# Collaborative robot arm for parcel depots

**Need**
- A national postal operator is tendering for six-axis collaborative robot arms with a camera at the tool. They take over lifting parcels beside the conveyors, where staff keep working.
- Volume: 1,000 arms a year. Every figure here is measured at acceptance.

**Work**
- Reach 1300 mm from the shoulder axis to the tool face.
- Payload 12 kg including gripper, its centre of mass up to 80 mm in front of the tool face.
- Two shifts a day. The average load is 5 kg, mostly within 900 mm of the shoulder; full load at full reach is brief.
- Speed: at least 100°/s on the two axes nearest the base, 150°/s on the others.
- Travel: at least ±240° at the base and the tool, ±150° elsewhere.
- Repeatability ±0.15 mm.
- The camera finds parcels and reads labels, and leaves room for grippers 70 mm across.

**People**
- ISO 10218-1 and ISO/TS 15066.
- No cables outside the arm that could snag.
- Staff teach it by leading the tool by hand.
- A power cut must not drop the load. Staff must be able to move the arm without power to free someone.

**Fits to**
- Pedestal: top 240 mm across, four M10 threads on a 182 mm circle. Two 6 mm pins stand 182 mm apart, on a line 17 mm off the centre and parallel to one pair of threads.
- Grippers from any maker: ISO 9409-1-50-4-M6 face. They are electric, 24 V, up to 1.2 A, with an 8-pin M8 plug; a separate sensor uses a 5-pin M8 plug.
- Control box: 48 V, cut off at 30 A, M23 plug. Average use is about 300 W.

**Limits**
- Mass up to 40 kg, so that two people can lift it.
- IP54, indoors, 5 to 40 °C.
- A depot technician replaces a failed drive within half a shift.

# The design

**What the shoulder has to hold**

I size the arm stretched out level with the full load. The payload's centre then lies 1.38 m from the shoulder axis and asks 12 × 9.81 × 1.38 = 162 Nm. From estimated masses, the arm's own links add about 108 Nm, so the shoulder holds 270 Nm. The elbow sees 12 × 9.81 × 0.705 = 83 Nm plus about 26 for the forearm, 109 Nm in all. The wrist sees 12 × 9.81 × 0.193 = 23 Nm. Everything I hang far out comes back at the shoulder.

I divide the reach into 675 mm of upper arm, 512 mm of forearm and 113.2 mm from the wrist to the tool face.

The main choice is where the fourth axis goes. One layout has three short joints at the wrist, the first parallel to the elbow. That joint would carry the load on a lever of √(140² + 193²) = 238 mm, or 28 Nm, plus about 3 Nm for the wrist itself. This uses up the 31 Nm of my small drive, so it would need the medium one. A medium joint weighs about 3.5 kg, and moving it out by 512 mm adds 18 Nm at the shoulder: 288 Nm, more than the 279 Nm it can hold. I put the fourth axis at the elbow instead, where it rolls the forearm about its own length.

**One joint, three sizes**

All six joints share one build, in three sizes used twice each. A planetary gear with 3 arcminutes of play would let the tool wander 1.1 mm at 1300 mm, so the gears are strain-wave units with a crossed roller bearing built in. They are also hollow, which the wiring needs.

With gear losses of 30 %, the motors give:

- J1 and J2: 3.3 Nm × 121 × 0.7 = 279 Nm, for 270 asked at J2.
- J3 and J4: 1.6 × 101 × 0.7 = 113 Nm, for 109 at J3.
- J5 and J6: 0.45 × 101 × 0.7 = 31.8 Nm, rated at 31, for 23 at J5.

The next gear down fails at the shoulder, since its highest mean torque is 140 Nm. J1 lifts nothing, but its bearing takes the shoulder's moment as tilt: about 430 Nm at the motor's peak, against 580 allowed. J4 needs its size for tilt too: 157 Nm at the elbow's peak, where the small bearing allows 110.

The frameless motor sits behind the gear on a hollow 42CrMo4 shaft with ground seats. Its carrier, end plate and encoder bell are turned from 6061, each piloted on the last, so bearings and encoders line up without adjustment. One absolute encoder reads the motor and one the output. The output's 19 bits resolve 2π × 1300 / 2¹⁹ = 0.016 mm at the tool.

The brake must hold without power. A friction brake for 3.5 Nm on a 39 mm mean diameter, with two faces at a friction of 0.35, needs about 256 N of spring, and a magnet strong enough to pull it off. I use a four-toothed ratchet on the motor shaft and a catch pin lifted by about 1 N; a 3 N solenoid pushes it clear. The ratchet slips on a lining under disc springs, at 3.5 × 121, or about 420 Nm, at the shoulder. That is above the load, but a load that drives the gear backwards must also overcome its losses, and could reach 420 / 0.7 = 600 Nm. The gear's repeated peak is 459 Nm, so before release the slip torque must come down to about 2.6 Nm, which gives 315 to 449 Nm. The price is a small drop before a tooth meets the pin. A quarter turn of the motor is 0.74° at the shoulder, or 18 mm at the load; the elbow can add 11 mm and the wrist 3 mm.

**Shells that come apart at every joint**

Each housing is a T: a barrel for the drive and a neck to the next link. Inside all but the last, the neck is wider than its mouth, so a steel core could not be drawn. At 1,000 of each a year I choose A356 cast in a permanent mould on a sand core, with the seats machined afterwards. The upper arm and forearm are cast hollow in the same way, with 4.5 mm walls. If the elbow's whole 157 Nm peak acted at the forearm's 81 mm waist, the stress would be only 8 MPa, and the shoulder's 430 Nm at the upper arm's 102 mm waist gives 13 MPa, so stiffness and casting set the wall.

Links meet in keyed spigots with radial countersunk screws. Axial screws that can be reached from outside would need a flange that catches sleeves and parcels. The worst M4 at the base carries 4 × 430 / (18 × 0.150) = 637 N, and the dry faces hold about 1200 N. The worst M3, at the tool, carries at most 4 × 54 / (6 × 0.062) = 581 N of about 650 N. The countersinks sit 0.05 mm off the threads, so tightening pulls the shoulders together. Moulded rubber bands cover the screws.

The caps are PC-ABS, moulded in three shapes at 2,000 of each a year, with 2.5 mm walls and foam gaskets. Above the brake's knob each cap forms a guard, 22 mm wide inside, with a rubber release button glued into it. The caps of J1 and J2 are deeper, so there the knob stands on a 58 mm rod. Lip seals run on hard-anodised output flanges.

**Wiring through the middle**

Seven harness sections run from the foot to the tool. Six of them pass a joint, through a tube bonded into its output flange with a bore of 18.1, 15.3 or 10.2 mm. The plugs pass these bores one at a time, so each section is finished and tested on the bench. A grommet grips the bundle behind each shaft, and the twist spreads from there along the rest of the section. The motor leads of J3 and J4 bend at a radius of about 3.7 mm where 4.6 is advised. They don't move, but this stays open until their bends are widened. There is no air hose, as the grippers are electric.

Every joint has its own drive board. The shoulder and elbow at full rating need (830 + 500) / 48 = 28 A for their shaft power alone, so with the motors' losses they take about all of the box's 30 A. The base cannot also run at full power, so the controller must share the current.

**The camera beside the gripper**

The camera pod stands 61 mm off the tool axis. At the height of the tool face its near side is 38.8 mm from the axis, which clears a tool 77 mm across. The pod reaches 41 mm past the face, so a wider gripper must start beyond that. The teaching buttons are on the pod and on the end shell, under the hand that leads the tool. The same shell carries the M8 sockets and a light ring.

**Building and repair**

Each joint is assembled and run in on the bench. The arm then grows from the foot outward: draw the harness through, push the spigot into its socket, tighten the radial screws, plug in. The end module follows, then caps and bands. A technician changes a whole joint by the same steps in reverse.

**Against the tender**

- Reach: met, 675 + 512 + 113.2 = 1300 mm.
- Payload: not shown yet. The worst pose rolls the wrist's 140 mm offset into the plane of the arm, and asks about 272 of 279 Nm at the shoulder and 111 of 113 at the elbow. The margins are thin and rest on estimated masses, so the moments must be worked out again from weighed parts, and the payload tested.
- Duty: the shoulder gear's nominal torque is 178 Nm. Even with the arm's full own moment, 5 kg held 80 mm beyond a 900 mm reach asks 48 + 108 = 156 Nm. Full load at full reach exceeds the nominal figure, so it is a limit and not a duty. Life is to be tested.
- Speed: met on each axis by itself, 120°/s on J1 and J2 for 100 asked, and 180°/s on the rest for 150. When several work hard at once, the shared current may slow them.
- Travel: met at the ±240° asked of the base and the ±150° asked elsewhere; the tool's ±240° is to be tested. The joints allow ±270° at base and tool, ±166° at the elbow and ±180° elsewhere, but two ends need care, so the controller stops the elbow at ±150° and the tool at ±240°. At 166° a straight wrist's cap would come within about 10 mm of the upper arm and could trap a finger, and a bent wrist could strike it; at 150° the straight wrist clears it by about 130 mm. At 270° the tool harness would twist an estimated 250°, where its length suits 227°. No test widens the 10 mm gap, so the elbow stays at 150° for good, by a safety-rated limit. Even there, a bent wrist on a rolled forearm can bring the camera against the upper arm, so a second safety-rated limit keeps those two apart. At the tool I release the 240° only once the harness is tested there: it still twists about 250 × 240 / 270 = 222°, too near 227° for an estimate.
- Repeatability: to be tested.
- Gripper room: met, 77 mm for 70 asked.
- Camera: 5 megapixels with autofocus; finding parcels and reading labels is to be tested.
- ISO 10218-1 and ISO/TS 15066: to be tested. Contact force is estimated from motor current; the stop circuit has two channels.
- No outside cables: met, apart from the supply at the foot and the leads of the gripper and any sensor.
- Hand teaching: provided; its feel is to be tested.
- Power cut: open. At rest the pins hold the load, but only after it sinks by up to 18 + 11 + 3 = 32 mm. The buyer must be asked whether that is allowed; if not, the ratchets need more teeth. From full speed the ratchets may slip before they hold; how far the load then sinks is to be worked out and tested. The gripper loses its 24 V as well, so it must hold its grip without power, and the buyer has yet to confirm that his grippers do.
- Freeing a person: provided, without tools or power; the force needed is to be tested. Taking out a cap's screws to reach the brake's knob would be too slow for someone who is trapped, so the rubber button in each cap presses the knob from outside, with the joint still sealed. The button has 1 mm of play and the pin clears the ratchet after 1.5 mm, so a press of 2.5 mm frees the joint, or a little more where the rubber gives. If the full load still leans on the shoulder's pin with 270 / 121 / 0.025 = 89 N, friction asks about 2 × 0.15 × 89 = 27 N. The guard keeps off most knocks: a parcel's square corner enters it by 11 / √2 = 7.8 mm, and the button lies 7.2 mm deep, so it moves 0.6 mm and doesn't reach the knob. An elbow is too blunt to enter that far. But the corner of a stiff, flat packet enters by up to 11 mm, and if the packet is under about 10 mm thick, it can press the button by 2.5 mm and free the joint. Before release the guard must therefore stand 4 mm taller, which puts the button 11.2 mm deep, out of that corner's reach. The model doesn't have this yet. A freed link can sink, so the arm must be held up while a button is pressed.
- Pedestal, tool face and plugs: met. The foot is 206 mm across its corners on a 240 mm top, its bolts stand on the 182 mm circle, and the gripper socket gives 1.5 A for 1.2 A.
- Supply: 48 V met; staying under 30 A depends on the controller's sharing, and like the 300 W average is to be tested.
- Mass: met, about 33 kg of 40 by estimate (3 + 8 + 13 + 3.5 + 3.3 + 1.5 + 0.7).
- IP54 and temperature: to be tested. The tool board's converter is the hot spot, and its temperature at 40 °C must be worked out first.
- Drive exchange in half a shift: to be tested.

design.py (build123d, millimetres) builds the pieces and their assembly, and ends with product, the parts list, where each made piece names the folder of its shop programs. Its other words: bodies: what moves as one, the first standing still; joins: how the copies of a body hold; joints: a tree, each at 0 in the pose drawn; stops: copies that meet at the end of a range; couples: gears, screws, belts and cables; springs: their two ends; order: each copy with the way it comes from, and how far; show: about six seconds of the product at work; stands: false if it is held, hung or bolted down; mounted: what a wall, door or bench holds; yearly: how many are made in a year; spec: the ratings, loads, sizes and flows of such a product; drives: what moves each axis; tools: tool points with their payload; harnesses: wires and cables with their ends, holds and runs, cut to length. Part 1 of 3:

FILE: design.py
"""Six-axis collaborative arm, 1300 mm reach, 12 kg payload, with a camera at the tool."""

from dataclasses import dataclass
from functools import cache
from math import atan2, copysign, cos, degrees, radians, sin, sqrt, tan

from build123d import *


# ---------------------------------------------------------------- axes
SHOULDER_HEIGHT = 178
SHOULDER_OFFSET = 206  # J1 to the upper arm
UPPER_ARM = 675
ELBOW_OFFSET = 159  # upper arm to forearm, which J4 rolls about its own length
FOREARM = 512
WRIST_OFFSET = 140  # forearm to J6
TOOL_LENGTH = 113.2  # J5 to the flange face
POSE = (37.5, 28.9, -86.3, 0, -31, 0)
LIMITS = (270, 180, 166, 180, 180, 270)  # what the joints allow; the controller stops the elbow at 150 and the tool at 240

# ---------------------------------------------------------------- sizes common to all joints
INCH = 25.4
LEAD_IN = 0.5
FIT = 0.02  # play of a pilot or a bonded seat, a side
SPIGOT_FIT = 0.02  # play of a spigot between two links, a side, turned to H7/g6
DRAW = 0.05  # a collar's countersinks lie that much further from the shoulder than its threads, so that the cones pull the shoulder tight
KEY_PROUD, KEYWAY_DEPTH = 1.4, 1.6  # the pin that clocks a collar
PRESS = 0.01  # interference, a side
SLOT_TRAVEL = 0.4  # of a dowel in its radial slot
CAM_PLAY = 0.08  # over each flat that drives a wave generator
PITCH = {2: 0.4, 2.5: 0.45, 3: 0.5, 4: 0.7, 5: 0.8, 6: 1, 8: 1.25}
CLEARANCE = {2: 2.4, 2.5: 2.9, 3: 3.4, 4: 4.5, 5: 5.5, 6: 6.6, 8: 9, 10: 11}
CAST_WALL = 4.5
CAST_STOCK = 1.5
RIM = 1.5  # the bright rim beside each seam band
BAND_THICK, BAND_TIGHT = 0.8, 0.3
RUN_GAP = 0.5
SKIRT, SKIRT_GAP = 2, 0.4  # the housing's skirt over the output flange
LIP_TIGHT = 0.15  # of a seal's lip on its track, a side
CREASE_SLANT, CREASE_DRAFT = 45, 3
CAP_WALL, CAP_TILT, CAP_EDGE, CAP_FLOOR = 2.5, 2, 3.5, 2
CAP_BAND, CAP_BAND_PROUD = 8, 2
CAP_COVE = CAP_WALL / 2  # the corners inside
CAP_LAP, CAP_PLAY = 2.5, 0.2  # the band laps over the housing's rim, and hands it the knocks from the side
GASKET, GASKET_SQUEEZED, GASKET_WIDTH, SEALING_WASHER = 3, 2, 3.1, 0.5
GUARD_R, GUARD_WALL, GUARD_PROUD, GUARD_SEAT, GUARD_HOLE_R = 11, 2.3, 4, 4, 9  # the cup round a cap's release button, sunk so far and proud so far
KNOB, KNOB_DEPTH, KNOB_PLAY, BUTTON_SKIN = 1.5, 13, 1, 0.8  # the brake's knob lies that deep under the cap's top, with play below the button
PILOT = 1.5  # depth of the centring steps in the drive
GEAR_POCKET = 6  # the bore that centres the gear in its housing
BRIM, BRIM_PILOT = 3, 1  # the flexspline's flange, and the motor carrier's step in it
WAVE = 0.8  # the bearings' wave spring as fitted
END_PLATE, PLATE_RIM, SHAFT_FLAT = 5.5, 2.5, 0.9
DECK_THICK, BOARD_THICK, BOARD_POST, STACK_DOWEL = 3.04, 1.6, 22, 2
GROMMET_BODY, GROMMET_HEAD, TUBE_Z = 3, 1.5, 1.5

# Brake and encoders, measured from the motor's end plate
RATCHET_Z, RATCHET_THICK, RATCHET_TEETH, TOOTH = 5.5, 1.21, 4, 7
HUB_FLANGE, HUB_PLAY, LINING, NUT_PITCH, NUT_RELIEF = 2, 0.06, 1, 1, 0.5
RING_Z, RING_THICK, TRACK, RING_HUB, SET_SCREW_Z = 12, 2, 3, 2.5, 15.4
ROOF_Z, ROOF, BELL_WALL, TUBE_BEARING, WINDOW_D = 17, 4.5, 1.5, 4, 8
PIN_COLLAR_Z, PIN_COLLAR, PIN_FOOT, PIN_TOP, PIN_PLAY, PIN_FILLET = 5.25, 1.75, 3.5, 21, 0.1, 0.8
BRAKE_STROKE = 2.5  # the motor backs the ratchet off the pin before the solenoid pushes
SPRING_FREE = 10  # about 1 N as fitted, at least nine times the weight of pin and plunger
SOLENOID_D, SOLENOID_LENGTH, SOLENOID_EAR, SOLENOID_SCREW_X, PLUNGER_D = 12, 16, 1, 8.5, 2.5


@dataclass(frozen=True)
class Collar:
    """Where two links meet: a keyed spigot in a socket, and radial screws under a seam band. The faces are dry, and hold 1200 N at an M4 and 650 N at an M3."""

    r: float
    screw: int
    count: int
    band = property(lambda c: 2.5 * c.screw + 1)
    band_radii = property(lambda c: (c.r - BAND_THICK - BAND_TIGHT, c.r + 0.1))
    length = property(lambda c: RIM + c.band + RUN_GAP)
    spigot_r = property(lambda c: c.r - 2.5 - c.screw / 2)
    bore_r = property(lambda c: c.spigot_r - 2 - c.screw)
    head_r = property(lambda c: c.r - BAND_THICK - 0.1)
    screw_length = property(lambda c: 2 * c.screw + 2)


BASE_COLLAR = Collar(79.5, 4, 18)
ROOT_COLLAR = Collar(63, 4, 24)
ELBOW_COLLAR = Collar(57.5, 3, 18)
WRIST_COLLAR = Collar(44, 3, 10)
TOOL_COLLAR = Collar(35, 3, 6)


@dataclass(frozen=True)
class Discs:
    """The nested disc springs of a brake's slip clutch, of the series for ball bearings, pressed three quarters flat"""

    count: int
    outer: float
    inner: float
    thick: float
    free: float
    newtons: int
    fitted = property(lambda d: d.thick + (d.free - d.thick) / 4)
    height = property(lambda d: d.fitted + (d.count - 1) * d.thick)


@dataclass(frozen=True)
class Catch:
    """A brake's catch pin, which is borne at both ends, and its spring"""

    d: int
    spring_d: float
    wire: float
    coils: float
    collar_r = property(lambda c: c.d)


HEAVY_CATCH, LIGHT_CATCH = Catch(6, 8, 0.4, 2.5), Catch(4, 6, 0.35, 3)
AXIS_PLUGS, NECK_PLUGS = ("J1", "J6", "J8"), ("J2", "J7", "J9")  # power, data and coax of the bus along a joint's axis, and of that through its neck


class Size:
    """One size of joint. Its z runs from the housing's output face toward the cap, and x toward the neck."""

    def __init__(s, **sizes):
        s.__dict__.update(sizes)
        s.hub_top, s.spline_end, s.gear_end = s.web + PILOT, s.web + s.spline_thick, s.web + s.gear_length
        s.cam_z, s.shaft_step = s.hub_top + 1, s.hub_top + 0.3
        s.clip_z = s.shaft_step + s.clip_land + s.clip_groove
        s.throat_r, s.boss_r = s.spline_r + RUN_GAP, s.cup_r + 0.4
        s.stator_z = s.gear_end + s.floor + 1
        s.stack_z, s.stack = s.stator_z + s.coil, s.stator_length - 2 * s.coil
        s.plate_z = s.stator_z + s.stator_length + 1
        s.carrier_end, s.plate_top = s.plate_z + PILOT, s.plate_z + END_PLATE
        s.rear_z = s.plate_top - 2 - s.bearing_width
        s.pin_r = s.ratchet_r + RUN_GAP + s.catch.collar_r
        s.bell_r = s.pin_r + s.catch.collar_r + RUN_GAP
        s.nut_z = RATCHET_Z + RATCHET_THICK + s.discs.height
        s.nut_thick = RING_Z - s.nut_z
        s.ring_hub_r, s.reader_r = s.tube_end_r + RING_HUB, s.ring_r + 4.5
        s.roof_z, s.roof_top = s.plate_top + ROOF_Z, s.plate_top + ROOF_Z + ROOF
        s.tube_top = s.roof_z + TUBE_BEARING
        s.bell_top = s.tube_top + 1 + GROMMET_BODY
        s.deck_z = s.carrier_end + 2 * PLATE_RIM
        s.deck_top = s.deck_z + DECK_THICK
        s.board_z = s.deck_top + BOARD_POST
        s.cap_seat = s.deck_top + s.pillar
        s.post_r = (s.stator_r + s.carrier_r) / 2
        s.board_r = s.pillar_r - 3.7
        s.rod = s.tee + s.cap_end - KNOB_DEPTH - s.roof_top - SOLENOID_LENGTH - BRAKE_STROKE - KNOB  # lifts the knob to its button in a deep cap


# The gears are hollow hat-type sets of the high-torque class. rated and peak are the motor's torques through them at 70 %, and lie within their limits.
# A power cut at full speed throws a ratchet against its pin with 0.14, 0.12 or 0.04 J; the pins take 0.25, 0.25 and 0.11 J within their yield.
LARGE = Size(
    name="32", ratio=121, rated=279, peak=430, speed=120, motor="3.3 Nm 830 W, 5.1 Nm at peak",
    barrel_r=82, tee=96, seam=80, slant=19, cap_end=128, cap_r=76.5, pillars=5, pillar_turn=0, pillar_r=70,
    # the drive
    web=12, seat=30, ledge=14, rim_seal=4, gear_length=44, gear_r=71, brim_r=60, race_r=55.5, roller=4.5, spline_r=55, spline_thick=15.5, cup_r=41,
    gear_screw=5, gear_screws=12, gear_screw_length=45, gear_circle_r=66, out_screw_length=30, out_circle_r=50, dowel=5, gear_dowel=40, out_dowel=20, out_dowel_depth=8,
    carrier_r=58, carrier_flange=7, floor=3, stator_r=50, stator_length=45, coil=6, rotor_r=28,
    bearing="6806", shaft_r=15, bearing_r=21, bearing_width=7, shoulder_r=16.8, front_z=42, nose_r=14, seal_r=17.5, seal_width=4, clip_r=14.3, clip_thick=1.5, clip_groove=1.6, clip_land=2.6,
    tube_r=13 / 32 * INCH, tube_end_r=10, tube_bore_r=9.05, shaft_bore=21.5, tube_bearing="6704", tube_bearing_r=13.5, bundle=6.2,
    catch=HEAVY_CATCH, ratchet_r=23.5, lining=(16, 23), discs=Discs(2, 46.5, 30.5, 0.6, 1.5, 153), ring_r=23.5,
    small=3, pillar=100, lead_slot=8, gear_grams=3200, motor_grams=1300,
    inlet=AXIS_PLUGS, outlet=NECK_PLUGS, axis_plug=26, neck_plug=42, poles_in=5, poles_out=5, bus_amps=30, motor_amps=17.5, fuse=None, arch=42)
MEDIUM = Size(
    name="25", ratio=101, rated=113, peak=157, speed=180, motor="1.6 Nm 500 W, 2.25 Nm at peak",
    barrel_r=59.5, tee=63, seam=41, slant=21, cap_end=71, cap_r=55, pillars=4, pillar_turn=45, pillar_r=49,
    # the drive
    web=8, seat=22, ledge=10, rim_seal=3, gear_length=36, gear_r=53.5, brim_r=44.5, race_r=42.5, roller=3, spline_r=42.5, spline_thick=11.5, cup_r=31,
    gear_screw=4, gear_screws=12, gear_screw_length=35, gear_circle_r=49.5, out_screw_length=20, out_circle_r=38.5, dowel=4, gear_dowel=32, out_dowel=14, out_dowel_depth=4.5,
    carrier_r=43.5, carrier_flange=5, floor=2, stator_r=37.5, stator_length=26, coil=3.5, rotor_r=24,
    bearing="6805", shaft_r=12.5, bearing_r=18.5, bearing_width=7, shoulder_r=14.3, front_z=33, nose_r=11, seal_r=14, seal_width=4, clip_r=11.95, clip_thick=1.2, clip_groove=1.3, clip_land=2,
    tube_r=11 / 32 * INCH, tube_end_r=8.5, tube_bore_r=7.65, shaft_bore=18.5, tube_bearing="6703", tube_bearing_r=11.5, bundle=5.8,
    catch=HEAVY_CATCH, ratchet_r=20, lining=(13, 20), discs=Discs(2, 39.6, 25.5, 0.5, 1.3, 111), ring_r=20,
    small=3, pillar=45, lead_slot=7, gear_grams=1300, motor_grams=500,
    inlet=NECK_PLUGS, outlet=AXIS_PLUGS, axis_plug=20, neck_plug=28, poles_in=5, poles_out=4, bus_amps=28, motor_amps=10, fuse=20, arch=21)
SMALL = Size(
    name="17", ratio=101, rated=31, peak=54, speed=180, motor="0.45 Nm 140 W, 0.8 Nm at peak",
    barrel_r=46.5, tee=52, seam=38, slant=22, cap_end=66, cap_r=44, pillars=4, pillar_turn=45, pillar_r=38.5,
    # the drive
    web=7, seat=19.5, ledge=8, rim_seal=3, gear_length=28, gear_r=36.5, brim_r=29, race_r=29, roller=1.5, spline_r=29, spline_thick=8.5, cup_r=21.5,
    gear_screw=3, gear_screws=8, gear_screw_length=25, gear_circle_r=33.25, out_screw_length=16, out_circle_r=26, dowel=3, gear_dowel=24, out_dowel=12, out_dowel_depth=4,
    carrier_r=30, carrier_flange=3.5, floor=2, stator_r=25, stator_length=19, coil=3.5, rotor_r=15,
    bearing="6803", shaft_r=8.5, bearing_r=13, bearing_width=5, shoulder_r=9.9, front_z=26, nose_r=7.5, seal_r=10.5, seal_width=3, clip_r=8.1, clip_thick=1, clip_groove=1.1, clip_land=1.6,
    tube_r=INCH / 4, tube_end_r=6, tube_bore_r=5.1, shaft_bore=13.5, tube_bearing="6701", tube_bearing_r=9, bundle=4.2,
    catch=LIGHT_CATCH, ratchet_r=14, lining=(10, 14), discs=Discs(1, 27.7, 17.3, 0.4, 1, 80), ring_r=16,
    small=2.5, pillar=45, lead_slot=6, gear_grams=520, motor_grams=140,
    inlet=NECK_PLUGS, outlet=AXIS_PLUGS, axis_plug=16, neck_plug=18, poles_in=4, poles_out=1, bus_amps=7, motor_amps=3, fuse=5, arch=20)


@dataclass(frozen=True)
class Housing:
    """A T-shaped casting: the barrel with its output collar, and a neck that blends into its side."""

    size: Size
    front: Collar
    collar: Collar
    neck: float  # from the joint's axis to the neck's shoulder
    root_r: float  # of the neck, where it meets the barrel
    flare: float  # how far the blend runs on along the barrel
    shoulder: float = 0  # length over which a thick neck rounds in to its collar
    bulb: bool = False  # the barrel swells in a curve, without a crease
    key: int = 0  # where the neck's key stands, from the output's side


HOUSINGS = (
    Housing(LARGE, BASE_COLLAR, BASE_COLLAR, SHOULDER_OFFSET - LARGE.tee - BASE_COLLAR.length, 78, 14, key=180),
    Housing(LARGE, BASE_COLLAR, ROOT_COLLAR, 127, 78, 14, shoulder=22),
    Housing(MEDIUM, ELBOW_COLLAR, ELBOW_COLLAR, 64, 56, 5),
    Housing(MEDIUM, ELBOW_COLLAR, ELBOW_COLLAR, ELBOW_OFFSET - MEDIUM.tee - ELBOW_COLLAR.length, 54, 7, key=180),
    Housing(SMALL, WRIST_COLLAR, WRIST_COLLAR, 58, 43, 7),
    Housing(SMALL, TOOL_COLLAR, WRIST_COLLAR, WRIST_OFFSET - SMALL.tee - WRIST_COLLAR.length, 39, 10, bulb=True, key=180),
)

# ---------------------------------------------------------------- foot and arm tubes
FOOT_HEIGHT = SHOULDER_HEIGHT - LARGE.tee - BASE_COLLAR.length
FOOT_R, FOOT_ROOM_R = 83, 75
PLATE_SIDE, PLATE_R, PLATE_THICK = 174, 103, 17
BOLT_R, BOLT_SPOT, BOLT_SEAT = 91, 22, 16  # seats for ISO 7089 M10 washers
FOOT_DOWEL, FOOT_DOWEL_Y = 6, 17
COVER_R, COVER_THICK, COVER_RECESS, COVER_SCREW_R = 84, 2.66, 3, 79.5
SOCKET_TURN, SOCKET_Z, SOCKET_SEAT, SOCKET_SPOT, SOCKET_THREAD, SOCKET_PITCH = 112, 43, 79, 31, 25, 1.5
TUBE_WALL = 4.5
UPPER_TUBE = UPPER_ARM - HOUSINGS[1].neck - HOUSINGS[2].neck
UPPER_WAIST = ((55.5, 95), (51, 230), (52, 365))  # radius, distance from the root
FORE_TUBE = FOREARM - MEDIUM.tee - ELBOW_COLLAR.length - HOUSINGS[4].neck
FORE_WAIST = ((52, 70), (43.5, 185), (40.5, 280))

# ---------------------------------------------------------------- end module: z from J6's rim toward the work, x toward the camera
END_LENGTH = TOOL_LENGTH - SMALL.tee - TOOL_COLLAR.length
LIGHT_Z, LIGHT_WIDTH, FLANGE_BACK, NOSE_R, NOSE_END = 30, 3.8, 34, 32, 37
ISO_SPIGOT_R, ISO_SPIGOT, ISO_RECESS_R, ISO_RECESS, ISO_CIRCLE_R, ISO_SCREW = 31.5, 6, 15.75, 6, 25, 6
END_SCREW_R, END_SCREW_SEAT, END_SCREW_BORE = 27, 42, 6.2
MOUTH_D = 6.6  # the broken edge of each hole in the tool face
NOSE_BORE_R, NOSE_LIP_Z = 24, 26
END_DOWEL, END_DOWEL_DEPTH, END_SLOT_DEPTH = 3, 4, 5  # two dowels carry J6's torque into slots of the tool flange
PORT_Z, PORT_SEAT, PORT_SPOT, PORT_HEX, PORT_THREAD, PORT_PITCH = 19, 31.5, 12.7, 10, 8, 0.5
PORT_PLAY, PORT_FLAT, PORT_FLAT_WIDTH, PORT_FLAT_R, PORT_NUT = 0.2, 26.3, 12, 5 / 32 * INCH, 2  # the seat of the nut inside
PORT_TURNS = {"Digital socket": 95, "Analogue socket": 145, "Free button": -55}
TOOL_BOARD_R, TOOL_BOARD_HOLE_R, TOOL_POST_R, TOOL_POST, LIGHT_LEAD_TURN = 25, 5.5, 20, 20, 48

# ---------------------------------------------------------------- camera pod: z from the seam between its shells
POD_OFFSET, POD_SEAM = 61, 28  # clear of a tool 77 across
POD_HALF_HEIGHT, POD_HALF_WIDTH, POD_FULLNESS, POD_WALL = 23, 26, 2.7, 2.4
POD_FRONT, POD_TAPER, POD_GAP = 64, 2.4, 0.3
POD_DOME = ((0, 0), (-8, 0.4), (-16, 1.6), (-23, 4.2), (-28, 8.5), (-30.5, 14))  # z, and how far the outline is drawn in
POD_BUTTON_D, POD_BUTTON_X, POD_BUTTON_Z = 8, 3, -10
PANEL_WIDTH, PANEL_DEPTH, PANEL_Z, BEZEL, BEZEL_STEP = 20, 0.5, -1.5, 5, 0.3
WINDOW_THICK, WINDOW_MARGIN, LENS_D, LAMP_D = 2, 2.4, 13, 24
NECK_WIDTH, NECK_LENGTH, NECK_FLOOR, NECK_TOP, NECK_BORE, NECK_SCREW_Y = 26, 23, 32, 47, 8, 8.5
NECK_TAIL_R, NECK_NOSE_R = 10, 2.5
NOTCH_MOUTH, NOTCH_DRAFT = NECK_WIDTH + 2.4, 3  # the mould's halves shut on each other along the notch's sides
BULKHEAD_THICK, BULKHEAD_TOP = 4, 18
POD_POSTS, POD_POST, TAIL_POST = ((14.5, 6.5), (-14.5, -6.5)), 55, 20
FRAME_THICK, FRAME_PLAY, FRAME_SEAT, POD_LIP = 4.76, 0.3, 0.9, 4  # both shells are centred by a frame, and the front one seats on it
POD_FLOOR = FRAME_THICK + POD_POST
CAMERA_BODY = (20, 22, 14)
CAMERA_SCREWS, CAMERA_LEAD, CAMERA_LEAD_D = ((6, -6), (-6, 6)), (6, 6.5), 8


# ================================================================ sketches, cutters and patterns
def half_section(*points):
    """A closed outline of (radius, z), to be revolved about z. A list among the points is a smooth curve."""
    runs = [p if isinstance(p, list) else [p] for p in points]
    with BuildSketch(Plane.XZ) as sketch:
        with BuildLine():
            for run, following in zip(runs, runs[1:] + runs[:1]):
                if len(run) > 1:
                    Spline(*run)
                Line(run[-1], following[0])
        make_face()
    return sketch.sketch


def ring(inner_r, outer_r, z0, z1):
    return half_section((inner_r, z0), (outer_r, z0), (outer_r, z1), (inner_r, z1))


def chamfered(*corners):
    """Corners (radius, z); a third number breaks that corner by a chamfer."""
    points = []
    for before, corner, after in zip(corners[-1:] + corners[:-1], corners, corners[1:] + corners[:1]):
        here = Vector(corner[:2])
        ends = [here + (Vector(p[:2]) - here).normalized() * corner[2] for p in (before, after)] if corner[2:] else [here]
        points += [(p.X, p.Y) for p in ends]
    return points


def circle(r, count, turn=0):
    return [(r * cos(radians(turn + 360 * k / count)), r * sin(radians(turn + 360 * k / count))) for k in range(count)]


def on_face(points, z, flip=False):
    return [Pos(x, y, z) * Rot(180 * flip, 0, 0) for x, y in points]


def radial(turn, r, z):
    """A place on a cylinder, with its z pointing outward."""
    return Rot(0, 0, turn) * Pos(r, 0, z) * Rot(0, 90, 0)


def slanted(z, angle):
    """A plane through the axis at z, rising toward the neck."""
    return Plane(Pos(0, 0, z) * Rot(0, -angle, 0))


def slanted_disc(r, z, angle):
    with BuildSketch(slanted(z, angle)) as sketch:
        Ellipse(r / cos(radians(angle)), r)
    return sketch.sketch


def tap_drill(d):
    return d - PITCH[d]


def tapped_hole(d, depth):
    """A blind thread below z = 0, with the drill's run-out and point."""
    r, drilled = tap_drill(d) / 2, depth + 2 * PITCH[d]
    with BuildPart() as hole:
        revolve(half_section((0, 0), (d / 2, 0), (d / 2, -depth), (r, -depth), (r, -drilled), (0, -drilled - 0.6 * r)))
    return hole.part


def reamed_hole(d, depth):
    """A blind dowel hole, drilled 1 deeper."""
    r = d / 2 - 0.1
    with BuildPart() as hole:
        revolve(half_section((0, 0), (d / 2, 0), (d / 2, -depth), (r, -depth), (r, -depth - 1), (0, -depth - 1 - 0.6 * r)))
    return hole.part


def cut_dowel_slots(d, points, z0, z1):
    """Each slot points at the axis, so that the pilot alone centres the piece and the dowel only keeps it from turning."""
    with BuildSketch(Plane.XY.offset(z0)) as slots:
        for x, y in points:
            with Locations((x, y)):
                SlotCenterToCenter(SLOT_TRAVEL, d + 2 * FIT, rotation=degrees(atan2(y, x)))
    extrude(slots.sketch, z1 - z0, mode=Mode.SUBTRACT)


def hole_mouth(d):
    """The cone of a chamfer mill, d across at z = 0."""
    with BuildPart() as cone:
        revolve(half_section((0, 0), (d / 2, 0), (0, -d / 2)))
    return cone.part


def pointed_hole(d, depth):
    with BuildPart() as hole:
        revolve(half_section((0, 0), (d / 2, 0), (d / 2, -depth), (0, -depth - 0.3 * d)))
    return hole.part


def plain_hole(d, depth, above=0):
    with BuildPart() as hole:
        revolve(ring(0, d / 2, -depth, above))
    return hole.part


def countersunk_hole(d, depth, above=0.3):
    """For an ISO 10642 head that lies flush with z = 0."""
    head_r, r = 1.12 * d, CLEARANCE[d] / 2
    with BuildPart() as hole:
        revolve(half_section((0, above), (head_r + above, above), (r, r - head_r), (r, -depth), (0, -depth)))
    return hole.part


def cut(cutter, places):
    add([place * cutter for place in places], mode=Mode.SUBTRACT)


def collar_screws(c, place):
    """The heads of a collar's screws. place: the spigot's shoulder, with z along the spigot and x toward its key."""
    return [place * radial(360 * (k + 0.5) / c.count, c.head_r, RIM + c.band / 2) for k in range(c.count)]


def collar_key(c, place):
    return place * radial(0, c.spigot_r, RIM + c.screw / 2 + 1)


def cut_spigot_threads(c, place):
    cut(plain_hole(c.screw, c.screw_length + 1), [*collar_screws(c, place), collar_key(c, place)])


def keyway_length(c):
    return RIM + c.screw + 3


def cut_socket_holes(c, place):
    cut(countersunk_hole(c.screw, c.screw + 1), collar_screws(c, place * Pos(0, 0, DRAW)))
    with Locations(place):
        Box(c.spigot_r + KEYWAY_DEPTH, c.screw + FIT, keyway_length(c), align=(Align.MIN, Align.CENTER, Align.MIN), mode=Mode.SUBTRACT)


def spigot_corners(c):
    return (c.spigot_r - SPIGOT_FIT, 0), (c.spigot_r - SPIGOT_FIT, c.length - LEAD_IN), (c.spigot_r - SPIGOT_FIT - LEAD_IN, c.length)


def gear_screws(s):
    return circle(s.gear_circle_r, s.gear_screws, 180 / s.gear_screws)


def gear_dowel(s):
    return circle(s.gear_circle_r, 1, 180)


def out_screws(s):
    return circle(s.out_circle_r, s.gear_screws, 180 / s.gear_screws)


def out_dowel(s):
    return circle(s.out_circle_r, 1)


def posts(s):
    return circle(s.post_r, 4, 45)


def stack_dowel(s):
    return circle(s.post_r, 1, 180)


def reader_screws(s):
    return circle(s.reader_r, 2, -30)


def solenoid_screws(s):
    return [(side * SOLENOID_SCREW_X, s.pin_r) for side in (1, -1)]


def lead_window(s):
    return radial(180, s.bell_r + BELL_WALL, s.roof_z - WINDOW_D / 2 - 1)


def pillars(s):
    return circle(s.pillar_r, s.pillars, s.pillar_turn)


FLIP = Rot(180, 0, 0)
BOLTS = circle(BOLT_R, 4)
FOOT_DOWELS = ((BOLT_R, FOOT_DOWEL_Y), (-BOLT_R, FOOT_DOWEL_Y))
COVER_SCREWS = circle(COVER_SCREW_R, 4, 45)
FOOT_SOCKET = radial(SOCKET_TURN, SOCKET_SEAT, SOCKET_Z)
END_SCREWS, END_DOWELS = circle(END_SCREW_R, 4, 22.5), circle(END_SCREW_R, 4, 90)[:2]
ISO_SCREWS, ISO_DOWEL = circle(ISO_CIRCLE_R, 4, 45), circle(ISO_CIRCLE_R, 1)
TOOL_POSTS = circle(TOOL_POST_R, 3, 60)
SET_SCREW_TURNS = (0, 90)
PORTS = {name: radial(turn, PORT_SEAT, PORT_Z) for name, turn in PORT_TURNS.items()}
LIGHT_LEAD = radial(LIGHT_LEAD_TURN, NOSE_R, LIGHT_Z + LIGHT_WIDTH / 2)  # the lead passes in a shrink sleeve
POD = Pos(POD_OFFSET, 0, POD_SEAM)
NECK = Pos(NECK_FLOOR - POD_OFFSET, 0, -NECK_LENGTH / 2) * Rot(0, 90, 0)
NECK_SCREWS = ((0, NECK_SCREW_Y), (0, -NECK_SCREW_Y))
POD_BUTTONS = [Pos(POD_BUTTON_X, 0, 0) * radial(turn, POD_HALF_WIDTH, POD_BUTTON_Z) for turn in (90, -90)]


# ================================================================ housings and caps
def swell_length(h):
    return 1.45 * h.size.tee if h.bulb else 1.1 * h.size.tee


def barrel_radius(h, z):
    left = max(1 - z / swell_length(h), 0)
    return h.size.barrel_r - (h.size.barrel_r - h.front.r) * left ** (2 if h.bulb else 1)


def swell(h, start=0, wall=0):
    """The barrel's outline, from start to where it becomes a cylinder."""
    steps = 6 if h.bulb else 1
    points = [(barrel_radius(h, z) - wall, z) for z in (start + (swell_length(h) - start) * k / steps for k in range(steps + 1))]
    return [points] if h.bulb else points


def neck_place(h):
    return radial(0, h.neck, h.size.tee)


def keyed_neck(h):
    return neck_place(h) * Rot(0, 0, h.key)


def neck_blend(h):
    """The neck as a loft through saddle-shaped rings: round at its shoulder, flaring until it sinks into the barrel."""
    tee, sunk = h.size.tee, 0.7

    def on_barrel(r, angle, depth):
        y, z = r * cos(angle), tee + r * sin(angle)
        return Vector(sqrt((barrel_radius(h, z) - depth) ** 2 - y * y), y, z)

    def around(x, r, angle):
        return Vector(x, r * cos(angle), tee + r * sin(angle))

    def blended(t, angle):
        start = around(h.neck - h.shoulder, h.root_r if h.shoulder else h.collar.r, angle)
        end = on_barrel(h.root_r + 0.5 + h.flare * sin(angle) ** 2 + 0.06 * h.root_r * sin(2 * angle) ** 2, angle, sunk)
        return start * (1 - t) ** 2 + on_barrel(h.root_r, angle, 0) * 2 * t * (1 - t) + end * t * t

    def hoop(point):
        return Wire([Edge.make_spline([point(radians(90 + 10 * k)) for k in range(36)], periodic=True, parameters=list(range(37)))])

    hoops = [hoop(lambda angle: blended(k / 4, angle)) for k in range(5)]
    buried = hoop(lambda angle: around(0, h.root_r / 2, angle))
    faces = [*Shell.make_loft(hoops).faces(), *Shell.make_loft([hoops[-1], buried], ruled=True).faces(), Face(hoops[0]), Face(buried)]
    return Solid(Shell(faces)).fix()


@cache
def housing_skin(h):
    """The outside of a housing, running on past the cap's seam."""
    s, c = h.size, h.collar
    top = s.tee + s.cap_end
    with BuildPart() as skin:
        if not h.bulb:
            revolve(ring(0, s.barrel_r, 0, swell_length(h)))
            for side in (1, -1):
                split(bisect_by=Plane(slanted(0.35 * s.tee + s.barrel_r, CREASE_SLANT).location * Rot(side * CREASE_DRAFT, 0, 0)))
        revolve(half_section((0, 0), *swell(h), (s.barrel_r, top), (0, top)))
        add(neck_blend(h))
        if h.shoulder:
            step = h.root_r - c.r
            rounding = [(h.root_r - 0.3, -h.shoulder), (h.root_r - 0.15 * step, -0.6 * h.shoulder), (c.r + 0.3 * step, -0.25 * h.shoulder), (c.r, 0)]
            revolve(neck_place(h) * half_section((0, -h.shoulder), rounding, (0, 0)), Axis(neck_place(h)))
    return skin.part


def front_bore(h):
    """Skirt with the lip seal's seat, relief, and the throat round the circular spline, as turned."""
    s, skirt_r, floor = h.size, h.front.r - SKIRT, h.size.web + RUN_GAP
    relief = [(skirt_r - 3, floor), (skirt_r - 3, s.seat - s.ledge), (s.throat_r, s.seat - s.ledge)]
    return [(skirt_r + LEAD_IN, 0), (skirt_r, 2 * LEAD_IN), (skirt_r, floor), *([(s.throat_r, floor)] if h.bulb else relief)]


@cache
def housing_room(h, prints=5):
    """The inside of a housing as cast, running out at its three openings."""
    s, c = h.size, h.collar
    floor, top = s.seat + CAST_STOCK, s.tee + s.cap_end + prints
    front = [(r - CAST_STOCK, z - CAST_STOCK) for r, z in front_bore(h)[2:]][-2:]
    wide, narrowing = h.root_r - CAST_WALL, max(h.shoulder, 14)
    with BuildPart() as room:
        neck = half_section((0, -h.neck), (wide, -h.neck), (wide, -narrowing), (c.bore_r, -5), (c.bore_r, c.length + prints), (0, c.length + prints))
        revolve(neck_place(h) * neck, Axis(neck_place(h)))
        revolve(ring(0, barrel_radius(h, floor) - 0.2, -prints, floor + 1), mode=Mode.SUBTRACT)
        revolve(half_section((0, -prints), (front[0][0], -prints), *front, (s.throat_r - CAST_STOCK, floor), (s.gear_r - CAST_STOCK, floor), (s.gear_r - 1, floor + 2),
                             *swell(h, s.seat + GEAR_POCKET, 4), (s.barrel_r - 4, top), (0, top)))
    return room.part


def make_housing(h):
    s, c = h.size, h.collar
    with BuildPart() as housing:
        add(housing_skin(h))
        split(bisect_by=slanted(s.tee + s.seam, s.slant), keep=Keep.BOTTOM)
        revolve(neck_place(h) * half_section((0, 0), *spigot_corners(c), (0, c.length)), Axis(neck_place(h)))
        add(housing_room(h), mode=Mode.SUBTRACT)
        seat = (s.throat_r, s.seat), (s.gear_r + FIT, s.seat), (s.gear_r + FIT, s.seat + GEAR_POCKET), (0, s.seat + GEAR_POCKET)
        revolve(half_section((0, 0), *front_bore(h), *seat), mode=Mode.SUBTRACT)
        cut(tapped_hole(s.gear_screw, s.ledge - 1) if h.bulb else plain_hole(s.gear_screw, s.ledge), on_face(gear_screws(s), s.seat))
        cut(pointed_hole(s.dowel, s.ledge), on_face(gear_dowel(s), s.seat))
        cut_spigot_threads(c, keyed_neck(h))
    return housing.part


def cap_notches(s, grow, z):
    """The recesses for the cap's screws, open toward its edge."""
    with BuildPart() as notches:
        with BuildSketch(Plane.XY.offset(z)):
            with PolarLocations(s.pillar_r + 10, s.pillars, s.pillar_turn):
                SlotCenterToCenter(20, 2 * (s.small + 0.4 + grow))
        extrude(amount=15, taper=-2)
    return notches.part


def cap_rim(s):
    return s.tee + s.seam + GASKET_SQUEEZED / cos(radians(s.slant))


def cap_edge(s):
    return s.tee + s.seam - CAP_LAP


@cache
def cap_skin(s):
    with BuildPart() as skin:
        loft([slanted_disc(s.barrel_r - 0.3, cap_rim(s), s.slant), slanted_disc(s.cap_r, s.tee + s.cap_end, CAP_TILT)])
        fillet(skin.faces().sort_by(Axis.Z)[-1].edges(), CAP_EDGE)
        band_r = s.barrel_r + CAP_BAND_PROUD
        loft([slanted_disc(band_r, cap_edge(s), s.slant), slanted_disc(band_r - 0.5, cap_edge(s) + CAP_BAND, s.slant - 1)])
        add(cap_notches(s, 0, s.cap_seat + CAP_FLOOR), mode=Mode.SUBTRACT)
        cut(plain_hole(CLEARANCE[s.small], CAP_FLOOR), on_face(pillars(s), s.cap_seat + CAP_FLOOR))
    return skin.part


@cache
def cap_room(s):
    with BuildPart() as room:
        loft([slanted_disc(s.barrel_r - 0.3 - CAP_WALL, cap_rim(s), s.slant), slanted_disc(s.cap_r - CAP_WALL, s.tee + s.cap_end - CAP_WALL, CAP_TILT)])
        add(cap_notches(s, CAP_FLOOR, s.cap_seat), mode=Mode.SUBTRACT)
        fillet(room.edges().filter_by_position(Axis.Z, s.cap_seat + 0.1, s.tee + s.cap_end + CAP_WALL), CAP_COVE)  # the pillars' seats stay flat
        loft([slanted_disc(s.barrel_r + CAP_PLAY + 0.1, cap_edge(s), s.slant), slanted_disc(s.barrel_r + CAP_PLAY, cap_rim(s), s.slant)])
    return room.part


def release_seat(s):
    """The floor of the release button's guard, above the brake's knob."""
    return Pos(0, s.pin_r, s.tee + s.cap_end - GUARD_SEAT)


def make_cap(s):
    seat, rim, outer_r = release_seat(s), GUARD_SEAT + GUARD_PROUD, GUARD_R + GUARD_WALL
    with BuildPart() as cap:
        add(cap_skin(s))
        add(cap_room(s), mode=Mode.SUBTRACT)
        guard = chamfered((0, -CAP_FLOOR), (outer_r, -CAP_FLOOR), (outer_r + 0.3, GUARD_SEAT - CAP_WALL / 2), (outer_r, rim, 0.8), (0, rim))
        revolve(seat * half_section(*guard), Axis(seat))
        pocket = (0, -CAP_FLOOR - 1), (GUARD_HOLE_R, -CAP_FLOOR - 1), (GUARD_HOLE_R, 0), (GUARD_R, 0), (GUARD_R + 0.2, rim + 1), (0, rim + 1)
        revolve(seat * half_section(*pocket), Axis(seat), mode=Mode.SUBTRACT)
    return cap.part


def make_release_button():
    """Its stem hangs over the brake's knob, and its thin skin springs back."""
    reach, r = KNOB_DEPTH - KNOB_PLAY - GUARD_SEAT, GUARD_R - 0.1
    with BuildPart() as button:
        revolve(half_section((0, -reach), (2.5, -reach), (4, 0), (r, 0), (r, BUTTON_SKIN), (0, BUTTON_SKIN)))
    return button.part


def make_cap_gasket(s):
    """Closed-cell EPDM foam."""
    outer_r = s.barrel_r + CAP_PLAY - 0.2
    with BuildPart() as gasket:
        with BuildSketch():
            for r, mode in ((outer_r, Mode.ADD), (outer_r - GASKET_WIDTH, Mode.SUBTRACT)):
                Ellipse(r / cos(radians(s.slant)), r, mode=mode)
        extrude(amount=GASKET)
    return gasket.part


def make_seam_band(c):
    """Stretched over the rim, it springs into its groove and hides the screws."""
    with BuildPart() as band:
        revolve(ring(*c.band_radii, RIM, RIM + c.band))
    return band.part


# ================================================================ foot and arm tubes
@cache
def foot_skin():
    with BuildPart() as skin:
        with BuildSketch() as outline:
            Rectangle(PLATE_SIDE, PLATE_SIDE, rotation=45)
            Circle(PLATE_R, mode=Mode.INTERSECT)
            fillet([v for v in outline.vertices() if min(abs(v.X), abs(v.Y)) > 1], 12)
        extrude(amount=PLATE_THICK, taper=2)
        fillet(skin.edges().group_by(Axis.Z)[-1], 1.5)
        cove = [(FOOT_R + 1.7, PLATE_THICK), (FOOT_R + 0.5, PLATE_THICK + 0.6), (FOOT_R - 0.1, PLATE_THICK + 2)]
        revolve(half_section((0, PLATE_THICK), cove, (BASE_COLLAR.r, FOOT_HEIGHT), (0, FOOT_HEIGHT)))
    return skin.part


def foot_room(below=0, above=0):
    """The foot's inside as cast, from the floor upward."""
    c, draft = BASE_COLLAR, tan(radians(2))
    return ((FOOT_ROOM_R + below * draft, -below), (FOOT_ROOM_R - (FOOT_HEIGHT - 12) * draft, FOOT_HEIGHT - 12),
            (c.bore_r + c.length * draft, FOOT_HEIGHT), (c.bore_r - above * draft, FOOT_HEIGHT + c.length + above))


def make_foot():
    c, top = BASE_COLLAR, Pos(0, 0, FOOT_HEIGHT)
    with BuildPart() as foot:
        add(foot_skin())
        revolve(top * half_section((0, 0), *spigot_corners(c), (0, c.length)))
        revolve(half_section((0, 0), *foot_room(), (0, FOOT_HEIGHT + c.length)), mode=Mode.SUBTRACT)
        revolve(ring(0, COVER_R + 0.3, 0, COVER_RECESS), mode=Mode.SUBTRACT)
        cut(plain_hole(CLEARANCE[10], BOLT_SEAT), on_face(BOLTS, BOLT_SEAT))
        cut(plain_hole(BOLT_SPOT, 0, FOOT_HEIGHT), on_face(BOLTS, BOLT_SEAT))
        cut(plain_hole(FOOT_DOWEL, PLATE_THICK), on_face(FOOT_DOWELS, PLATE_THICK))
        cut(tapped_hole(3, 8), on_face(COVER_SCREWS, COVER_RECESS, flip=True))
        cut(plain_hole(SOCKET_SPOT, 0, 6), [FOOT_SOCKET])
        cut(plain_hole(SOCKET_THREAD, 10), [FOOT_SOCKET])
        cut_spigot_threads(c, top)
    return foot.part


def make_foot_cover():
    with BuildPart() as cover:
        revolve(ring(0, COVER_R, 0, COVER_THICK))
        cut(countersunk_hole(3, COVER_THICK), on_face(COVER_SCREWS, COVER_THICK))
    return cover.part


def socket_outside(c):
    """The end of a tube that takes a spigot: its rim and the groove for the seam band."""
    return [(c.r, 0), (c.r, RIM), (c.r - BAND_THICK, RIM), (c.r - BAND_THICK, RIM + c.band)]


def socket_inside(c):
    return [(c.spigot_r + LEAD_IN, 0), (c.spigot_r, LEAD_IN), (c.spigot_r, c.length + RUN_GAP), (c.spigot_r - CAST_STOCK, c.length + RUN_GAP)]


def far_end(points, length):
    return [(r, length - z) for r, z in points]


def upper_arm_curves():
    """The waisted outside, and the inside as cast."""
    a, b = ROOT_COLLAR, ELBOW_COLLAR
    return ([(a.r, RIM + a.band), *UPPER_WAIST, (b.r, UPPER_TUBE - RIM - b.band)],
            [(a.spigot_r - CAST_STOCK, a.length + 2), *[(r - TUBE_WALL, z) for r, z in UPPER_WAIST], (b.spigot_r - CAST_STOCK, UPPER_TUBE - b.length - 2)])


def make_upper_arm():
    a, b = ROOT_COLLAR, ELBOW_COLLAR
    outside, inside = upper_arm_curves()
    with BuildPart() as tube:
        top = far_end(socket_outside(b)[::-1] + socket_inside(b), UPPER_TUBE)
        revolve(half_section(*socket_outside(a), outside, *top, inside[::-1], *socket_inside(a)[::-1]))
        cut_socket_holes(a, Location())
        cut_socket_holes(b, Pos(0, 0, UPPER_TUBE) * FLIP)
    return tube.part


def forearm_curves():
    a, b = ELBOW_COLLAR, WRIST_COLLAR
    return ([(a.r, 0), *FORE_WAIST, (b.r, FORE_TUBE - RIM - b.band)],
            [(a.r - TUBE_WALL - 1.5, 14), *[(r - TUBE_WALL, z) for r, z in FORE_WAIST], (b.spigot_r - CAST_STOCK, FORE_TUBE - b.length - 2)])


def make_forearm():
    a, b = ELBOW_COLLAR, WRIST_COLLAR
    outside, inside = forearm_curves()
    with BuildPart() as tube:
        top = far_end(socket_outside(b)[::-1] + socket_inside(b), FORE_TUBE)
        revolve(half_section(outside, *top, inside[::-1], (a.bore_r, 3), (a.bore_r, -a.length), *far_end(spigot_corners(a), 0)[::-1]))
        cut_spigot_threads(a, FLIP)
        cut_socket_holes(b, Pos(0, 0, FORE_TUBE) * FLIP)
    return tube.part


# ================================================================ end module and camera pod
def neck_outline(grow=0):
    """The camera bracket's footprint: round toward the wrist, nearly square toward the work."""
    with BuildSketch() as outline:
        Rectangle(NECK_LENGTH + 2 * grow, NECK_WIDTH + 2 * grow)
        fillet(outline.vertices().group_by(Axis.X)[-1], NECK_TAIL_R + grow)
        fillet(outline.vertices().group_by(Axis.X)[0], NECK_NOSE_R + grow)
    return outline.sketch


def end_shell_section():
    c = TOOL_COLLAR
    return chamfered((c.bore_r, -c.length, LEAD_IN), *far_end(spigot_corners(c), 0)[::-1], (c.r, 0), (c.r, LIGHT_Z), (NOSE_R - FIT, LIGHT_Z),
                     (NOSE_R - FIT, NOSE_END, 0.3), (NOSE_BORE_R, NOSE_END, 0.3), (NOSE_BORE_R, NOSE_LIP_Z), (c.bore_r, NOSE_LIP_Z))


def port_pocket():
    """Keeps a socket's hexagon from turning."""
    with BuildSketch() as pocket:
        RegularPolygon(PORT_HEX / 2 + PORT_PLAY, 6, major_radius=False, rotation=30)
        fillet(pocket.vertices(), 1.3)
    return pocket.sketch


def make_end_shell():
    with BuildPart() as shell:
        revolve(half_section(*end_shell_section()))
        extrude(POD * NECK * neck_outline(0.1), 5, mode=Mode.SUBTRACT)
        cut(plain_hole(NECK_BORE, 8), [POD * NECK])
        cut(plain_hole(3, 9), [POD * NECK * p for p in on_face(NECK_SCREWS, 0)])
        *sockets, button = PORTS.values()
        for socket in sockets:
            extrude(socket * port_pocket(), 5, mode=Mode.SUBTRACT)
        cut(plain_hole(PORT_SPOT, 0, 5), [button])
        cut(plain_hole(PORT_THREAD + 0.2, 7), PORTS.values())
        with BuildSketch(Plane.XY.offset(NOSE_LIP_Z - RUN_GAP)):
            with Locations([Rot(0, 0, turn) * Pos(PORT_FLAT - PORT_FLAT_R, 0) for turn in PORT_TURNS.values()]):
                SlotCenterToCenter(PORT_FLAT_WIDTH, 2 * PORT_FLAT_R, rotation=90)
        extrude(amount=-NOSE_END, mode=Mode.SUBTRACT)
        cut(plain_hole(3, 9), [LIGHT_LEAD])
        cut(tapped_hole(3, 8), on_face(END_SCREWS, NOSE_END))
        cut(reamed_hole(END_DOWEL, END_DOWEL_DEPTH), on_face(END_DOWELS, NOSE_END))
        cut_spigot_threads(TOOL_COLLAR, FLIP)
    return shell.part


def light_ring_section():
    return (NOSE_R + 1.2, 0), (TOOL_COLLAR.r, 0), (TOOL_COLLAR.r - 0.1, LIGHT_WIDTH), (NOSE_R + 1.3, LIGHT_WIDTH)


def make_light_ring():
    with BuildPart() as light:
        revolve(half_section(*light_ring_section()))
    return light.part


def tool_flange_section():
    back, step, recess = FLANGE_BACK, END_LENGTH - ISO_SPIGOT, END_LENGTH - ISO_RECESS
    return chamfered((0, NOSE_END), (NOSE_R, NOSE_END), (NOSE_R, back, 0.3), (TOOL_COLLAR.r, back, 0.3), (TOOL_COLLAR.r, step, 2.5), (ISO_SPIGOT_R, step),
                     (ISO_SPIGOT_R, END_LENGTH, 1), (ISO_RECESS_R, END_LENGTH, LEAD_IN), (ISO_RECESS_R, recess), (0, recess))


def make_tool_flange():
    with BuildPart() as flange:
        revolve(half_section(*tool_flange_section()))
        cut(tapped_hole(ISO_SCREW, 9), on_face(ISO_SCREWS, END_LENGTH))
        cut(reamed_hole(ISO_SCREW, 8), on_face(ISO_DOWEL, END_LENGTH))
        cut_dowel_slots(END_DOWEL, END_DOWELS, NOSE_END, NOSE_END + END_SLOT_DEPTH)
        cut(plain_hole(CLEARANCE[3], END_SCREW_SEAT - NOSE_END), on_face(END_SCREWS, END_SCREW_SEAT))
        cut(plain_hole(END_SCREW_BORE, END_LENGTH - END_SCREW_SEAT), on_face(END_SCREWS, END_LENGTH))
        cut(hole_mouth(MOUTH_D), on_face(ISO_SCREWS + ISO_DOWEL + END_SCREWS, END_LENGTH))
    return flange.part


def make_camera_bracket():
    height = NECK_TOP - NECK_FLOOR
    with BuildPart() as bracket:
        extrude(NECK * neck_outline(), POD_OFFSET - NECK_FLOOR + BULKHEAD_TOP)
        with Locations((NECK_TOP - POD_OFFSET, 0, -BULKHEAD_THICK)):
            Box(POD_OFFSET, POD_OFFSET, NECK_LENGTH, align=(Align.MIN, Align.CENTER, Align.MAX), mode=Mode.SUBTRACT)
        cut(plain_hole(NECK_BORE, 0, height), [NECK])
        cut(plain_hole(CLEARANCE[3], 0, height), [NECK * p for p in on_face(NECK_SCREWS, 0)])
        cut(tapped_hole(2.5, 6.5), on_face([*POD_POSTS, (0, 0)], 0))
        cut(plain_hole(CLEARANCE[2], BULKHEAD_THICK), on_face(CAMERA_SCREWS, 0))
        cut(plain_hole(CAMERA_LEAD_D, BULKHEAD_THICK), on_face([CAMERA_LEAD], 0))
    return bracket.part


def pod_point(angle, inset):
    x, y = (copysign(abs(v) ** (2 / POD_FULLNESS), v) for v in (cos(radians(angle)), sin(radians(angle))))
    return (POD_HALF_HEIGHT - inset) * x, (POD_HALF_WIDTH - inset) * y


def pod_outline(z, inset):
    with BuildSketch(Plane.XY.offset(z)) as outline:
        with BuildLine():
            Spline([pod_point(angle, inset) for angle in range(0, 360, 30)], periodic=True)
        make_face()
    return outline.sketch


def make_camera_frame():
    with BuildPart() as frame:
        with BuildSketch():
            add(pod_outline(0, POD_WALL + FRAME_PLAY))
            RectangleRounded(CAMERA_BODY[0] + 1.4, CAMERA_BODY[1] + 1.4, 1.2, mode=Mode.SUBTRACT)
        extrude(amount=FRAME_THICK)
        cut(plain_hole(CLEARANCE[2.5], FRAME_THICK), on_face(POD_POSTS, FRAME_THICK))
    return frame.part


@cache
def camera_front_skin():
    with BuildPart() as skin:
        seam = (POD_FRONT - BEZEL, POD_TAPER - BEZEL_STEP - 0.1), (POD_FRONT - BEZEL + 0.1, POD_TAPER - 0.1)
        loft([pod_outline(z, inset) for z, inset in ((POD_GAP, 0), *seam, (POD_FRONT - 1, POD_TAPER), (POD_FRONT, POD_TAPER + 1))], ruled=True)
        for angle in (130, -130):  # a flute along each lower edge
            start, end = Vector(*pod_point(angle, -4.3), 10), Vector(*pod_point(angle, POD_TAPER - 4.4), POD_FRONT + 2)
            flute = Plane(start, z_dir=end - start)
            revolve(flute * half_section((0, 0), (4, 0), (6, 3), (6, POD_FRONT), (0, POD_FRONT)), Axis(flute.location), mode=Mode.SUBTRACT)
        recess = POD_TAPER + WINDOW_MARGIN
        loft([pod_outline(POD_FRONT - WINDOW_THICK, recess), pod_outline(POD_FRONT, recess - 0.1)], mode=Mode.SUBTRACT)
        cut(plain_hole(LAMP_D, POD_FRONT - POD_FLOOR), on_face([(0, 0)], POD_FRONT))
        cut(plain_hole(CLEARANCE[2.5], POD_FRONT - POD_FLOOR), on_face(POD_POSTS, POD_FRONT))
    return skin.part


@cache
def camera_front_room():
    with BuildPart() as room:
        loft([pod_outline(POD_GAP, POD_WALL / 2 - 0.1), pod_outline(FRAME_THICK, POD_WALL / 2 + 0.05)])
        loft([pod_outline(FRAME_THICK, POD_WALL + FRAME_PLAY + FRAME_SEAT), pod_outline(POD_FLOOR, POD_WALL + FRAME_PLAY + POD_TAPER)])
    return room.part


def make_camera_front():
    with BuildPart() as shell:
        add(camera_front_skin())
        add(camera_front_room(), mode=Mode.SUBTRACT)
    return shell.part


TAIL_SEAT = -BULKHEAD_THICK - TAIL_POST

@cache
def camera_rear_skin():
    with BuildPart() as skin:
        loft([pod_outline(z, inset) for z, inset in POD_DOME])
        with BuildSketch(Plane.XZ):  # a sunk panel on each side, open toward the tail
            with Locations((0, PANEL_Z - POD_FRONT / 2)):
                SlotOverall(POD_FRONT, PANEL_WIDTH, rotation=90)
        extrude(amount=POD_FRONT, both=True, mode=Mode.SUBTRACT)
        loft([pod_outline(z, inset + PANEL_DEPTH) for z, inset in POD_DOME])
        loft([pod_outline(0, POD_WALL / 2 + 0.05), pod_outline(POD_LIP, POD_WALL / 2 + 0.15)])
        hole_r, floor, end = CLEARANCE[2.5] / 2, TAIL_SEAT - CAP_FLOOR, POD_DOME[-1][0]
        revolve(half_section((0, TAIL_SEAT), (hole_r, TAIL_SEAT), (hole_r, floor), (2.8, floor), (3, end), (0, end)), mode=Mode.SUBTRACT)
    return skin.part


@cache
def camera_rear_room():
    end = POD_DOME[-1][0]
    with BuildPart() as room:
        loft([pod_outline(z * (1 + POD_WALL / end), inset + POD_WALL * (1 - 0.6 * (z / end) ** 4)) for z, inset in POD_DOME])
        revolve(half_section((0, TAIL_SEAT), (4.3, TAIL_SEAT), (4.6, end), (0, end)), mode=Mode.SUBTRACT)
        loft([pod_outline(0, POD_WALL), pod_outline(POD_LIP, POD_WALL - 0.08)])
        with BuildSketch(Pos(0, 0, POD_LIP / 2) * NECK):  # the notch round the bracket, open toward the seam
            Trapezoid(NOTCH_MOUTH, NECK_LENGTH + POD_LIP + 0.4, 90 - NOTCH_DRAFT, rotation=-90)
            fillet(vertices().group_by(Axis.X)[-1], NECK_TAIL_R)
        extrude(amount=NECK_TOP - NECK_FLOOR + 0.3)
    return room.part


def make_camera_rear():
    with BuildPart() as shell:
        add(camera_rear_skin())
        add(camera_rear_room(), mode=Mode.SUBTRACT)
        cut(plain_hole(POD_BUTTON_D, 6), POD_BUTTONS)
    return shell.part


def make_camera_window():
    with BuildPart() as window:
        extrude(pod_outline(0, POD_TAPER + WINDOW_MARGIN + 0.2), WINDOW_THICK)
        cut(plain_hole(LENS_D + 0.4, 0, WINDOW_THICK), [Location()])
        cut(plain_hole(CLEARANCE[2.5], 0, WINDOW_THICK), on_face(POD_POSTS, 0))
    return window.part


# ================================================================ made pieces of the drives
FLANGE_FLOOR = 0.3  # the socket is that much deeper than its spigot


def seal_track_r(s, c):
    return c.r - SKIRT - s.rim_seal


def out_screw_seat(s):
    return s.gear_screw + RUN_GAP


def out_screw_bore(s):
    return CAP_HEADS[s.gear_screw][0] + 0.5


def output_flange_section(s, c):
    groove_r, rim_r, track_r = c.r - BAND_THICK, c.r - SKIRT - SKIRT_GAP, seal_track_r(s, c)
    step, seal_z = s.web - s.rim_seal, s.hub_top - s.seal_width
    return chamfered((s.tube_bore_r, FLANGE_FLOOR, 0.7), (c.spigot_r, FLANGE_FLOOR), (c.spigot_r, -c.length, LEAD_IN), (c.r, -c.length), (c.r, RIM - c.length),
                     (groove_r, RIM - c.length), (groove_r, -RUN_GAP), (rim_r, -RUN_GAP), (rim_r, step, 0.3), (track_r, step), (track_r, s.web, LEAD_IN),
                     (s.boss_r - FIT, s.web), (s.boss_r - FIT, s.hub_top, 0.3), (s.seal_r, s.hub_top, LEAD_IN), (s.seal_r, seal_z),
                     (s.tube_end_r + FIT / 2, seal_z, 0.3), (s.tube_end_r + FIT / 2, TUBE_Z), (s.tube_bore_r, TUBE_Z))


def make_output_flange(s, c):
    with BuildPart() as flange:
        revolve(half_section(*output_flange_section(s, c)))
        cut(plain_hole(CLEARANCE[s.gear_screw], s.web), on_face(out_screws(s), s.web))
        cut(plain_hole(out_screw_bore(s), 0, out_screw_seat(s)), on_face(out_screws(s), 0))
        cut(reamed_hole(s.dowel, s.out_dowel_depth), on_face(out_dowel(s), s.web))
        cut_socket_holes(c, Pos(0, 0, -c.length))
        if c is TOOL_COLLAR:
            cut(tapped_hole(2.5, 5), on_face(TOOL_POSTS, FLANGE_FLOOR, flip=True))
    return flange.part


def cable_tube_section(s):
    end_r, first, last = s.tube_end_r - PRESS / 2, s.hub_top, s.plate_top + RING_Z
    return chamfered((s.tube_bore_r, TUBE_Z), (end_r, TUBE_Z, 0.3), (end_r, first), (s.tube_r, first), (s.tube_r, last), (end_r, last),
                     (end_r, s.tube_top, 0.3), (s.tube_bore_r, s.tube_top))


def make_cable_tube(s):
    with BuildPart() as tube:
        revolve(half_section(*cable_tube_section(s)))
    return tube.part


def motor_carrier_section(s):
    nose, face, floor, flange = s.front_z - 1.5, s.gear_end - BRIM_PILOT, s.gear_end + s.floor, s.gear_end + s.carrier_flange
    seat_r, nose_r, pilot_r, lip_r, flange_r = s.bearing_r + FIT / 2, s.bearing_r + 3.5, s.brim_r - FIT / 4, s.bearing_r - 1.5, s.gear_r - 0.1
    return chamfered((lip_r, nose), (nose_r, nose, 1), (nose_r, face), (pilot_r, face, 0.2), (pilot_r, s.gear_end), (flange_r, s.gear_end), (flange_r, flange, 0.3),
                     (s.carrier_r, flange), (s.carrier_r, s.carrier_end, 0.3), (s.stator_r, s.carrier_end, 0.3), (s.stator_r, s.stack_z), (s.stator_r - 1, s.stack_z),
                     (s.stator_r - 1, floor), (seat_r, floor, LEAD_IN), (seat_r, s.front_z), (lip_r, s.front_z))


def make_motor_carrier(s):
    with BuildPart() as carrier:
        revolve(half_section(*motor_carrier_section(s)))
        cut(plain_hole(CLEARANCE[s.gear_screw], 0, s.carrier_flange), on_face(gear_screws(s), s.gear_end))
        cut(plain_hole(s.dowel + 0.2, 0, s.carrier_flange), on_face(gear_dowel(s), s.gear_end))
        cut(tapped_hole(s.small, 7), on_face(posts(s), s.carrier_end))
        cut(reamed_hole(STACK_DOWEL, 2 * STACK_DOWEL), on_face(stack_dowel(s), s.carrier_end))
        with Locations((0, -s.post_r, s.carrier_end)):  # the way out for the motor's leads
            Box(s.lead_slot, 12, s.lead_slot + 1, align=(Align.CENTER, Align.CENTER, Align.MAX), mode=Mode.SUBTRACT)
    return carrier.part


def pin_guide(s, depth):
    """A short reamed land, with a lead-in at z = 0."""
    r = (s.catch.d + PIN_PLAY) / 2
    with BuildPart() as guide:
        revolve(half_section((0, 0), (r + 0.3, 0), (r, -0.3), (r, -depth), (0, -depth)))
    return guide.part


def end_plate_section(s):
    lip_r, lip_z, rim_top, hub_r = s.bearing_r - 1.5, s.rear_z + s.bearing_width + WAVE, s.carrier_end + PLATE_RIM, s.bell_r - FIT
    seat_r = s.bearing_r + FIT / 2  # G7, for the floating ring
    return chamfered((lip_r, lip_z), (seat_r, lip_z), (seat_r, s.rear_z, LEAD_IN), (s.bearing_r + 2.5, s.rear_z), (s.bearing_r + 2.5, s.plate_z),
                     (s.stator_r - FIT, s.plate_z, 0.3), (s.stator_r - FIT, s.carrier_end), (s.carrier_r, s.carrier_end), (s.carrier_r, rim_top, 0.3),
                     (hub_r, rim_top), (hub_r, s.plate_top, 0.3), (lip_r, s.plate_top))
